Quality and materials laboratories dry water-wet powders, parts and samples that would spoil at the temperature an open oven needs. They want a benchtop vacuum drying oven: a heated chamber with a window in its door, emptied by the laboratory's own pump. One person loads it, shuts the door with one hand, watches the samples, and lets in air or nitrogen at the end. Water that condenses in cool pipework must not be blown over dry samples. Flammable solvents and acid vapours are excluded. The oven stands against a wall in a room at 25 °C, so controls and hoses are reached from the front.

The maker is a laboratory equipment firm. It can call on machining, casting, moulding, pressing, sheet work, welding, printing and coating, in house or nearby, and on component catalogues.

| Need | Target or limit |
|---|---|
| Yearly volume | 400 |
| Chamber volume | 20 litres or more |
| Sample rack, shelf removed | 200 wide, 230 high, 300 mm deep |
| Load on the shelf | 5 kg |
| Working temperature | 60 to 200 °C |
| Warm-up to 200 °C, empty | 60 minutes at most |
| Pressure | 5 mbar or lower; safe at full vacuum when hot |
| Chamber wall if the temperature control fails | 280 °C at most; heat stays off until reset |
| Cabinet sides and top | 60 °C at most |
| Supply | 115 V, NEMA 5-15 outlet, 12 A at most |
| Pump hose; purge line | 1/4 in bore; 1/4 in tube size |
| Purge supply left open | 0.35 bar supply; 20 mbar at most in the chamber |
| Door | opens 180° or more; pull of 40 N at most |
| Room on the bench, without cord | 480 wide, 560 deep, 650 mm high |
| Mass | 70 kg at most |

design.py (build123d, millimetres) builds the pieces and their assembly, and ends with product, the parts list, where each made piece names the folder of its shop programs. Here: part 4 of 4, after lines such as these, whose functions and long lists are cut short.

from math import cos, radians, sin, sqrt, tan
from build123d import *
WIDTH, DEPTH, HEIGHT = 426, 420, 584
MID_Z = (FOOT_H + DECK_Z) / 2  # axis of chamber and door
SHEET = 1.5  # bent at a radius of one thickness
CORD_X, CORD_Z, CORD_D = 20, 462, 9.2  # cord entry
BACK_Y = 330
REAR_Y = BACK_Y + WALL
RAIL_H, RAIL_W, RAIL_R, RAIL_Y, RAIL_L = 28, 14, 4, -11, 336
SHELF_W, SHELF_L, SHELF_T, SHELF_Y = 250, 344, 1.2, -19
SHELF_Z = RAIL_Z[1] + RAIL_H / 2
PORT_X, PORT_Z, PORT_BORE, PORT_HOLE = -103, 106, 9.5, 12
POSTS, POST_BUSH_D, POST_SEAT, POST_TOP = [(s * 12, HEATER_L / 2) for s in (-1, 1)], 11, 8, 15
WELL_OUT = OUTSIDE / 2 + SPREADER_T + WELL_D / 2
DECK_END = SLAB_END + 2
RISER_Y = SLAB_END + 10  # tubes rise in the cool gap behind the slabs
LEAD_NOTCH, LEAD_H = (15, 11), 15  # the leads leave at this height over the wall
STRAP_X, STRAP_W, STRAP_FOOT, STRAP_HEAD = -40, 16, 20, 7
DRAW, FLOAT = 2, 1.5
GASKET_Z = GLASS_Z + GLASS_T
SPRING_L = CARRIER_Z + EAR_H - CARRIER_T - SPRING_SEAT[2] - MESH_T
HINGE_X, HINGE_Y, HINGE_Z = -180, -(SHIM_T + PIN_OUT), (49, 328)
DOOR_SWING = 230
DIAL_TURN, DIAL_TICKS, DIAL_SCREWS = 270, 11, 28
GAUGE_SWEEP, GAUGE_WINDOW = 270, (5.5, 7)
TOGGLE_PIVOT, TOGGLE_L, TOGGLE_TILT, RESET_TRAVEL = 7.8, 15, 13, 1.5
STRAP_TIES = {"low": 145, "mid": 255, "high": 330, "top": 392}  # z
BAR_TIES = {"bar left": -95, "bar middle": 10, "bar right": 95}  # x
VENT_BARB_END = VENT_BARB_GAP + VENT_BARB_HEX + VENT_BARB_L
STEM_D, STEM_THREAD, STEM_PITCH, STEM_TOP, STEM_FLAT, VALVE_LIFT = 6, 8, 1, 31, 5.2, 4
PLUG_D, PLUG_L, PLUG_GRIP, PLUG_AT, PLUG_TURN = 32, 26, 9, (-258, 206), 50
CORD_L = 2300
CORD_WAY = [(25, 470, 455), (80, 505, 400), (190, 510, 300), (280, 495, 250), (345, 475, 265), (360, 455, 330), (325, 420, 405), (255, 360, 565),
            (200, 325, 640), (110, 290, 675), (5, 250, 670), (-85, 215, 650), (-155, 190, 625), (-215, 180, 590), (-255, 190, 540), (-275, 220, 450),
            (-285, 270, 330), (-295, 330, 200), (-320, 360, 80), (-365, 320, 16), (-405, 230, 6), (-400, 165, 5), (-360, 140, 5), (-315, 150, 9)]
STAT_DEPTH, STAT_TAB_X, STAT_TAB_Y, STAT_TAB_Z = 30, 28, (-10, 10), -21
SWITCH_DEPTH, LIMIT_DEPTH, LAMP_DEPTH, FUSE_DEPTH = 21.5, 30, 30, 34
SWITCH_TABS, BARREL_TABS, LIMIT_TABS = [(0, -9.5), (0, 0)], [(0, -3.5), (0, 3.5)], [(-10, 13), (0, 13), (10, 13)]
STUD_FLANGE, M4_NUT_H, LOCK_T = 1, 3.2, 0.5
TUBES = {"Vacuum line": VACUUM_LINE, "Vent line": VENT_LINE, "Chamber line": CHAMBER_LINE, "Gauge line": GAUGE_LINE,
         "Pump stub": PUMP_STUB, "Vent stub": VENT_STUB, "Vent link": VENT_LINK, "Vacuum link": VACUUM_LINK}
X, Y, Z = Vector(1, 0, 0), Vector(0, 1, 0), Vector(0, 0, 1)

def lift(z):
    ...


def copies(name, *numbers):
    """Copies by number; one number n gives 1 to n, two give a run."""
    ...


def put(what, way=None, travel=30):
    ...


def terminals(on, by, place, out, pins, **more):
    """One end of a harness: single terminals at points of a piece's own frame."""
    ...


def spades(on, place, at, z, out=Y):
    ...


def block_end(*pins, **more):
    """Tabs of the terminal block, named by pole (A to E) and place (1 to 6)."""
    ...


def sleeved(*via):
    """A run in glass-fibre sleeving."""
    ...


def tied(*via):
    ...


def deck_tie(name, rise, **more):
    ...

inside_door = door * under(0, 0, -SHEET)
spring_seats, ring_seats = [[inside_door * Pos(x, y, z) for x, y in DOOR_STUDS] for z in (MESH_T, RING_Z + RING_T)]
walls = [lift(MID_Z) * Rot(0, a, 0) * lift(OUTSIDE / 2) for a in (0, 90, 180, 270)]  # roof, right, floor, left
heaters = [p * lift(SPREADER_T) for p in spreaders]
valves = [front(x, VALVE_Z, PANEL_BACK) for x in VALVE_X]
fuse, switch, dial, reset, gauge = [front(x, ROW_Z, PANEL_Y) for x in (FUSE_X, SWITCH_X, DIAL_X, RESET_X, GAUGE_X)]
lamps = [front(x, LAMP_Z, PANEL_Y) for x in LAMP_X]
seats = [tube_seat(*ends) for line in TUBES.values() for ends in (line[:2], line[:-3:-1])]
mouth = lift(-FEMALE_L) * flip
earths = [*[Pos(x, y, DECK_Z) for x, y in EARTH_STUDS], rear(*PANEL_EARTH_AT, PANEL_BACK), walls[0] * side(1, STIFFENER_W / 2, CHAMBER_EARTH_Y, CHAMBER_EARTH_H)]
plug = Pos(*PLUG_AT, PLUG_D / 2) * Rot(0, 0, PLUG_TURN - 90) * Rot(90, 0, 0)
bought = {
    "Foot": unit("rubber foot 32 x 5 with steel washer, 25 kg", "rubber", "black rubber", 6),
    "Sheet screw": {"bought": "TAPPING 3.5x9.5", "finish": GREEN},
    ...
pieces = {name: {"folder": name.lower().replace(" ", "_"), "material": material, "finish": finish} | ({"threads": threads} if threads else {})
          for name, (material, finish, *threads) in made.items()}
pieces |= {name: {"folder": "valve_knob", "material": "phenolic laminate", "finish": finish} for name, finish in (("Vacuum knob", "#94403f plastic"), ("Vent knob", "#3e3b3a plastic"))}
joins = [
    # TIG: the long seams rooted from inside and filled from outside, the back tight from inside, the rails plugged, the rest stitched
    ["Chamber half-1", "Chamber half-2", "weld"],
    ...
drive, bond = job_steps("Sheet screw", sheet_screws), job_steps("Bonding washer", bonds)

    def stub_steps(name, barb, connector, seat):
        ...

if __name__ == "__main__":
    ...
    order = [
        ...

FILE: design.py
        put(copies("Toothed lock washer", 3), Z, 12), put(copies("Earth nut", 6, 8), Z, 12), put("Toothed lock washer-4", Y, 12), put("Earth nut-9", Y, 12),
        put("Hood-1", Z, 170), drive["hood top"], bond["hood left"], drive["hood left"], bond["hood right"], drive["hood right"],
        put(["Name plate-1", "Warning plate-1", "Badge-1", "Hot sign-1"], -Y), *[put([f"Plate rivet-{k}", f"Rivet mandrel-{k}"], -Y) for k in (1, 2)],
        *stub_steps("Pump stub", "Pump barb-1", 2, 10), *stub_steps("Vent stub", "Vent barb-1", 3, 12),
        put("Shelf-1", -Y, 360),
        {"group": "door", "steps": [
            put("Door pan-1"), put(copies("Hinge arm", 2), -Y), put("Catch bracket-1", Y), put(copies("Door stud", 4), Y), put("Handle-1", -Y), put(copies("Handle screw", 2), Y), put("Hot sign-2", -Y),
            {"group": "glass", "steps": [put("Glass carrier-1"), put("Glass cushion-1", Y), put("Door glass-1", Y)]},
            *[put(what, Y, 50) for what in ("Guard mesh-1", copies("Glass spring", 4), copies("Spring seat", 4), "@glass", copies("Ring spacer", 4), "Door gasket-1",
                                            "Gasket ring-1", copies("Ring washer", 4), copies("Dome nut", 4), "Magnetic catch-1")],
            put(copies("Catch screw", 2), X, 12)]},
        put("@door", Z, 20) | {"turn": {"at": (HINGE_X, HINGE_Y, 0), "axis": -Z, "angle": 90}},
    ]

    def earth_end(k, out):
        place = earths[k - 1] * lift(STUD_FLANGE + M4_NUT_H)
        return {"on": f"Earth stud-{k}", "by": "ring M4", "at": place.position, "out": out, "row": Plane(place).z_dir}

    def heater_end(k):
        place = heaters[k - 1]
        return terminals(f"Strip heater-{k}", "ring M4", place, Y, {str(n + 1): (x, y, POST_SEAT) for n, (x, y) in enumerate(POSTS)}, row=Plane(place).z_dir, after="Brace nut-16")

    def heater_wires(k):
        """A pair of leads to the first heater of a wall, and a pair on from its posts to the second."""
        first, second = f"heater {2 * k - 1}", f"heater {2 * k}"
        return [[net, start, f"{end}.{pin}", f"AWG16 {colour} mica glass", amps] for net, pole, pin, colour in LEADS
                for start, end, amps in ((f"block.{pole}{k + 2}", first, 4 * HEATER_A), (f"{first}.{pin}", second, 3 * HEATER_A))]

    def ring_wires(k):
        """A pair from the second heater of a wall to that of the next closes a ring, so that one open lead or lug leaves no heater cold."""
        return [[net, f"heater {2 * k}.{pin}", f"heater {2 * k + 2}.{pin}", f"AWG16 {colour} mica glass", 2 * HEATER_A] for net, _, pin, colour in LEADS]

    # Electrics. One supply: 115 V AC, 9.6 A, from a NEMA 5-15P plug through an SJT 14/3 cord ("Mains cord").
    # Block poles: A line, B live behind fuse (12 A) and switch, C heat, D and E neutral.
    # Heaters, 8 x 96 ohms in parallel, 1.2 A each: live, limit switch 1-2, thermostat, pole C, "Heaters", pole E.
    # They hang on two rings, roof with right wall and floor with left wall; each lead is rated for its load with the ring open at the far end.
    # Neon lamps, by "Controls": white on live, heat lamp on pole C, overheat lamp on limit switch 1-3, which closes only when it has tripped.
    # Earth: the cord on a stud of its own on the deck; wires from the deck to control panel and chamber, whose studs clamp the heaters' sheaths;
    # toothed washers and tapping screws from the deck to the sides, from these to base, front and back, and from the control panel to the hood.
    HEATER_A, LOAD_A, LAMP_A = 1.2, 9.6, 0.002
    WALLS = ("roof", "right", "floor", "left")
    LEADS = (("HEAT", "C", 1, "red"), ("N", "E", 2, "white"))  # net, pole, post, colour
    inlet = deck_tie("inlet", 5)
    harnesses = [
        {"name": "Heaters", "after": "@deck",  # 450 C wire; at the chamber its terminals are bare nickel
         "ends": {**{f"heater {k}": heater_end(k) for k in range(1, len(heaters) + 1)},
                  "chamber": earth_end(5, Y) | {"after": "Brace nut-16"}, "deck": earth_end(2, Y),
                  "block": block_end(*[f"{pole}{k}" for pole in "CE" for k in range(3, 7)])},
         "holds": {name: {"at": (w * Pos(0, REAR_Y + 5, LEAD_H)).position, "along": Y} for name, w in zip(WALLS, walls)}
                  | {name: {"tie": "Slab strap-1", "at": (STRAP_X, DECK_END + SHEET + rise, z), "along": Z} for (name, z), rise in zip(STRAP_TIES.items(), (4, 5.5, 5.5, 6.5))}
                  | {name: {"tie": "Lead bar-1", "at": (x, DECK_END + 2 * SHEET + 4, MID_Z), "along": X} for name, x in BAR_TIES.items()}
                  | {"fork": {"at": (STRAP_X, RISER_Y, MID_Z + WELL_OUT), "along": Z}} | deck_tie("rear", 6),
         "runs": [*[[f"heater {k + 1}", 92, WALLS[k // 2]] for k in range(len(heaters))], ["chamber", 53, "roof"],
                  sleeved("floor", 148, (0, 388, 69), (-8, 406, 82), (-28, 408, 108), "low"), ["low", 113, "mid"], ["mid", 80, "high"], ["high", 27, "fork", 38, "top"],
                  sleeved("left", 105, (-146, 380, MID_Z), (-130, 399, MID_Z), "bar left", 80, "mid"),
                  sleeved("right", 120, (146, 380, MID_Z), (132, 407, MID_Z), "bar right", 87, "bar middle", 75, "mid"),
                  sleeved("roof", 100, (0, 388, 363), (-18, 403, 361), "fork"),
                  sleeved("top", 100, (-40, 400, 428), (-40, 380, 442), "rear"),
                  sleeved("rear", 130, (-60, 315, 480), "block"), ["top", 90, (-65, 400, 425), "deck"]],
         "wires": [*[wire for k in (1, 2, 3, 4) for wire in heater_wires(k)], *ring_wires(1), *ring_wires(3), ["PE", "deck.1", "chamber.1", "AWG14 green-yellow mica glass"]]},
        {"name": "Controls", "after": "@controls",
         "ends": {"fuse": spades("Fuse holder-1", fuse, BARREL_TABS, -FUSE_DEPTH - 1), "switch": spades("Power switch-1", switch, SWITCH_TABS, -SWITCH_DEPTH - 1),
                  "limit": spades("Limit switch-1", reset, LIMIT_TABS, -LIMIT_DEPTH - 1),
                  "thermostat": spades("Thermostat-1", dial * lift(-SHEET), [(STAT_TAB_X - 7, y) for y in STAT_TAB_Y], STAT_TAB_Z, X),
                  **{name: spades(on, p, BARREL_TABS, -LAMP_DEPTH - 1) for name, on, p in zip(("power", "heating", "overheat"), ("White lamp-1", *copies("Red lamp", 2)), lamps)},
                  "block": block_end("A1", "B1", "B2", "B3", "C1", "C2", "D1", "D2", "D3")},
         "holds": deck_tie("left", 5) | deck_tie("front", 7) | deck_tie("middle", 7),
         "runs": [["fuse", 120, (-165, 105, 455), "left"], ["switch", 100, (-140, 95, 455), "left"], ["power", 145, (-140, 100, 495), (-135, 118, 445), "left"],
                  ["left", 90, "front"], ["thermostat", 145, (-14, 60, 473), (-30, 115, 445), "front"], ["heating", 150, (-48, 95, 510), (-40, 125, 450), "front"],
                  ["limit", 135, (0, 100, 470), "front"], tied("overheat", 150, (0, 95, 505), (-30, 125, 450), "front"),
                  ["front", 85, "middle"], tied("middle", 140, (-48, 272, 465), (-85, 278, 492), "block")],
         "wires": [["L", "block.A1", "fuse.1", "AWG14 black", LOAD_A], ["FUSED", "fuse.2", "switch.1", "AWG14 black", LOAD_A],
                   ["LIVE", "switch.2", "block.B1", "AWG14 black", LOAD_A], ["LIVE", "block.B2", "limit.1", "AWG14 black", LOAD_A],
                   ["ARMED", "limit.2", "thermostat.1", "AWG14 brown", LOAD_A], ["HEAT", "thermostat.2", "block.C1", "AWG14 red", LOAD_A],
                   ["LIVE", "block.B3", "power.1", "AWG16 black", LAMP_A], ["HEAT", "block.C2", "heating.1", "AWG16 red", LAMP_A],
                   ["TRIPPED", "limit.3", "overheat.1", "AWG16 violet", LAMP_A],
                   *[["N", f"{name}.2", f"block.D{k + 1}", "AWG16 white", LAMP_A] for k, name in enumerate(("power", "heating", "overheat"))]]},
        {"name": "Neutral link", "after": "@deck", "ends": {"cord side": block_end("E1"), "lamp side": block_end("D6")},
         "runs": [["cord side", 65, "lamp side"]], "wires": [["N", "cord side.E1", "lamp side.D6", "AWG16 white", 3 * LAMP_A]]},
        {"name": "Panel bond", "after": "@controls", "ends": {"deck": earth_end(3, -Y), "panel": earth_end(4, -Z)},
         "runs": [["deck", 100, (45, 45, 445), "panel"]], "wires": [["PE", "deck.1", "panel.1", "AWG14 green-yellow"]]},
        {"name": "Mains cord", "after": "Mains plug-1",  # the plug is not moulded on: it has screw terminals and a cord clamp
         "ends": {"plug": {"on": "Mains plug-1", "by": "mould", "at": (plug * lift(PLUG_L + PLUG_GRIP)).position, "out": Plane(plug).z_dir},
                  "jacket": {"by": "strip", "at": Vector(inlet["inlet"]["at"]) - 15 * Y, "along": Y},
                  "block": block_end("A2", "E2"), "earth": earth_end(1, -Y)},
         "holds": {"bush": {"by": "Cord bush-1", "at": (CORD_X, DEPTH, CORD_Z), "along": Y}} | inlet | deck_tie("line", 4) | deck_tie("slack", 2.5),
         "runs": [["bush", CORD_L, *CORD_WAY, "plug"], ["bush", 101, "inlet", 15, "jacket"],
                  ["jacket", 33, "line"], tied("line", 150, (-22, 268, 460), (-75, 282, 505), "block"),
                  ["jacket", 125, (-5, 235, 432), "slack", 110, (45, 235, 432), "earth"]],
         "cables": [{"kind": "3x2.08 mains cable", "d": CORD_D, "from": "plug", "to": "jacket",
                     "cores": [["L", "L", "1", "black", LOAD_A], ["N", "N", "2", "white", LOAD_A], ["PE", "PE", "3", "green-yellow", 0]]}],
         "wires": [["L", "jacket.1", "block.A2", "AWG14 black", LOAD_A], ["N", "jacket.2", "block.E2", "AWG14 white", LOAD_A], ["PE", "jacket.3", "earth.1", "AWG14 green-yellow"]]},
    ]

    def valve_joint(name, k):
        return {"name": name, "type": "screw", "on": "frame", "moves": name, "at": valves[k - 1].position, "axis": -Y, "pitch": STEM_PITCH,
                "range": [0, VALVE_TURN], "holds_by": [f"Stem packing-{k}", f"Valve stem-{k}"]}

    VALVE_TURN = 360 * VALVE_LIFT / STEM_PITCH
    in_chamber = (PORT_X, BACK_Y + 3, PORT_Z)
    at_pump, at_vent = [(seats[k] * mouth * lift(20)).position for k in (9, 11)]
    vent_tip = seats[11] * mouth * lift(VENT_BARB_END)
    chamber = [*copies("Chamber half", 2), "Chamber back-1", "Chamber port-1"]
    lines = [f"{name}-1" for name in TUBES]

    product = {
        "name": "Benchtop vacuum drying oven",
        "yearly": 400,
        "pieces": pieces | bought,
        "bodies": {
            "frame": ["Base-1"],
            "door": ["Door pan-1", "Handle-1", "Guard mesh-1", "Gasket ring-1", *copies("Glass spring", 4), *copies("Ring washer", 4),
                     *copies("Hinge arm", 2), *copies("Handle screw", 2), *copies("Door stud", 4), *copies("Ring spacer", 4), *copies("Dome nut", 4),
                     "Catch bracket-1", "Magnetic catch-1", *copies("Catch screw", 2), "Hot sign-2"],
            "glass": ["Glass carrier-1", "Glass cushion-1", "Door glass-1", "Door gasket-1", *copies("Spring seat", 4)],
            "shelf": ["Shelf-1"],
            "vacuum valve": ["Valve stem-1", "Vacuum knob-1", "Knob set screw-1"],
            "vent valve": ["Valve stem-2", "Vent knob-1", "Knob set screw-2"],
            "dial": ["Thermostat spindle-1", "Dial knob-1", "Dial cap-1", "Dial set screw-1"],
            "toggle": ["Power toggle-1"],
            "reset": ["Reset button-1"],
            "pointer": ["Gauge pointer-1"],
            "fuse cap": ["Fuse cap-1"],
        },
        "joins": joins,

        "joints": [
            {"name": "door", "type": "hinge", "on": "frame", "moves": "door", "at": (HINGE_X, HINGE_Y, MID_Z), "axis": -Z, "range": [0, DOOR_SWING], "lifts_off": True,
             "holds_by": ["Magnetic catch-1", "Front panel-1"]},
            {"name": "glass", "type": "slide", "on": "door", "moves": "glass", "at": (inside_door * lift(GASKET_Z)).position, "axis": -Y, "range": [-DRAW - FLOAT, FLOAT]},
            {"name": "shelf", "type": "slide", "on": "frame", "moves": "shelf", "at": (0, SHELF_Y + SHELF_L / 2, SHELF_Z), "axis": -Y, "range": [0, RAIL_L],
             "after": {"door": 150}, "comes_out": True, "lifts_off": True},
            valve_joint("vacuum valve", 1), valve_joint("vent valve", 2),
            {"name": "dial", "type": "hinge", "on": "frame", "moves": "dial", "at": dial.position, "axis": Y, "range": [-DIAL_TURN / 2, DIAL_TURN / 2],
             "holds_by": ["Thermostat-1", "Thermostat spindle-1"]},
            {"name": "power", "type": "hinge", "on": "frame", "moves": "toggle", "at": (switch * lift(TOGGLE_PIVOT)).position, "axis": X, "range": [0, 2 * TOGGLE_TILT],
             "holds_by": ["Power switch-1", "Power toggle-1"]},
            {"name": "reset", "type": "slide", "on": "frame", "moves": "reset", "at": reset.position, "axis": Y, "range": [0, RESET_TRAVEL]},
            {"name": "gauge", "type": "hinge", "on": "frame", "moves": "pointer", "at": gauge.position, "axis": Y, "range": [0, GAUGE_SWEEP], "holds_by": "load"},
            {"name": "fuse cap", "type": "screw", "on": "frame", "moves": "fuse cap", "at": fuse.position, "axis": -Y, "pitch": 1, "range": [0, 2520], "comes_out": True},  # the fuse comes out in it
        ],
        "stops": [
            {"joint": "door", "at": 0, "between": ["Magnetic catch-1", "Front panel-1"]},
            {"joint": "door", "at": DOOR_SWING, "between": ["Hinge arm-1", "Side panel-1"]},
            {"joint": "glass", "at": -DRAW - FLOAT, "between": ["Door gasket-1", "Gasket ring-1"]},
            {"joint": "glass", "at": FLOAT, "between": ["Glass carrier-1", "Guard mesh-1"]},
            *[{"joint": name, "at": at, "between": [f"Valve stem-{k}", f"{on}-{k}"]}
              for k, name in ((1, "vacuum valve"), (2, "vent valve")) for at, on in ((0, "Valve body"), (VALVE_TURN, "Gland ring"))],
        ],
        "followers": [{"joint": "glass", "between": ["Door gasket-1", "Chamber half-1"], "toward": -1}],  # the rim pushes it back
        "springs": [{"copy": spring, "from": ["door", seat.position], "to": ["glass", (seat * lift(SPRING_L)).position]} for spring, seat in zip(copies("Glass spring", 4), spring_seats)],
        "tools": [{"on": "Shelf-1", "at": (0, SHELF_Y + SHELF_L / 2, SHELF_Z + SHELF_T), "payload_kg": 5}],
        "carries": [{"on": ["Shelf-1"], "newtons": 50}],
        "order": order,
        "harnesses": harnesses,
        "show": [
            {"move": {"door": 150}, "seconds": 1.2}, {"move": {"shelf": 140}, "seconds": 0.6}, {"move": {"shelf": 0}, "seconds": 0.6}, {"move": {"door": 0}, "seconds": 1},
            {"move": {"vacuum valve": VALVE_TURN, "gauge": 260}, "seconds": 1.2}, {"move": {"power": 2 * TOGGLE_TILT}, "seconds": 0.3},
            {"move": {"dial": 90}, "light": True, "seconds": 0.8}, {"move": {"vacuum valve": 0}, "seconds": 0.6},
            {"move": {"power": 0, "vent valve": VALVE_TURN / 2, "gauge": 0}, "seconds": 0.9},
        ],
        "spec": {
            "grams": 61000,
            "size": [None, None, HEIGHT],
            "volts": 115, "watts": 1100, "range_c": [50, 220], "bake_c": 220, "mbar": 1,
            "hot": {name: 260 for name in copies("Strip heater", len(heaters))},  # their sheaths, estimated, with the walls at 220 C
            "vacuum": [*chamber, "Door glass-1"],
            # The bought fittings and the gauge are wetted too
            "wetted": [*chamber, *copies("Shelf rail", 4), "Shelf-1", "Door glass-1", "Door gasket-1", *lines, "Cross-1", *copies("Gland ring", 2),
                       *copies("Valve body", 2), *copies("Valve stem", 2), *copies("Stem packing", 2), "Pump barb-1", "Vent barb-1"],
            "meets": ["air", "nitrogen", "water vapour"],
            "mates": [["Pump barb-1", "hose barb 1/4"], ["Vent barb-1", "tube 6.35", vent_tip.position, Plane(vent_tip).z_dir], ["Plug pins-1", "NEMA 5-15P"],
                      *[[f"Female connector-{n}", "1/4 NPT", (seats[k] * mouth).position, Plane(seats[k] * mouth).z_dir] for n, k in ((2, 9), (3, 11))],
                      *[[f"{name}-1", "tube 6.35", seats[k].position, -Plane(seats[k]).z_dir] for name, k in (("Pump stub", 9), ("Vent stub", 11))]],
            # In flows and loads the 1 bar is the atmosphere's, which presses from outside
            "flows": [{"of": "air", "bar": 1, "in": start, "out": end, "open": {valve: VALVE_TURN}, "shut": {valve: 0}, "bore": 3}
                      for valve, start, end in (("vacuum valve", in_chamber, at_pump), ("vent valve", at_vent, in_chamber))],
            "loads": [{"on": "Shelf-1", "newtons": 50}, {"on": "Handle-1", "newtons": 100, "way": -Y}, *[{"in": piece, "bar": 1} for piece in chamber]],
        },
    }
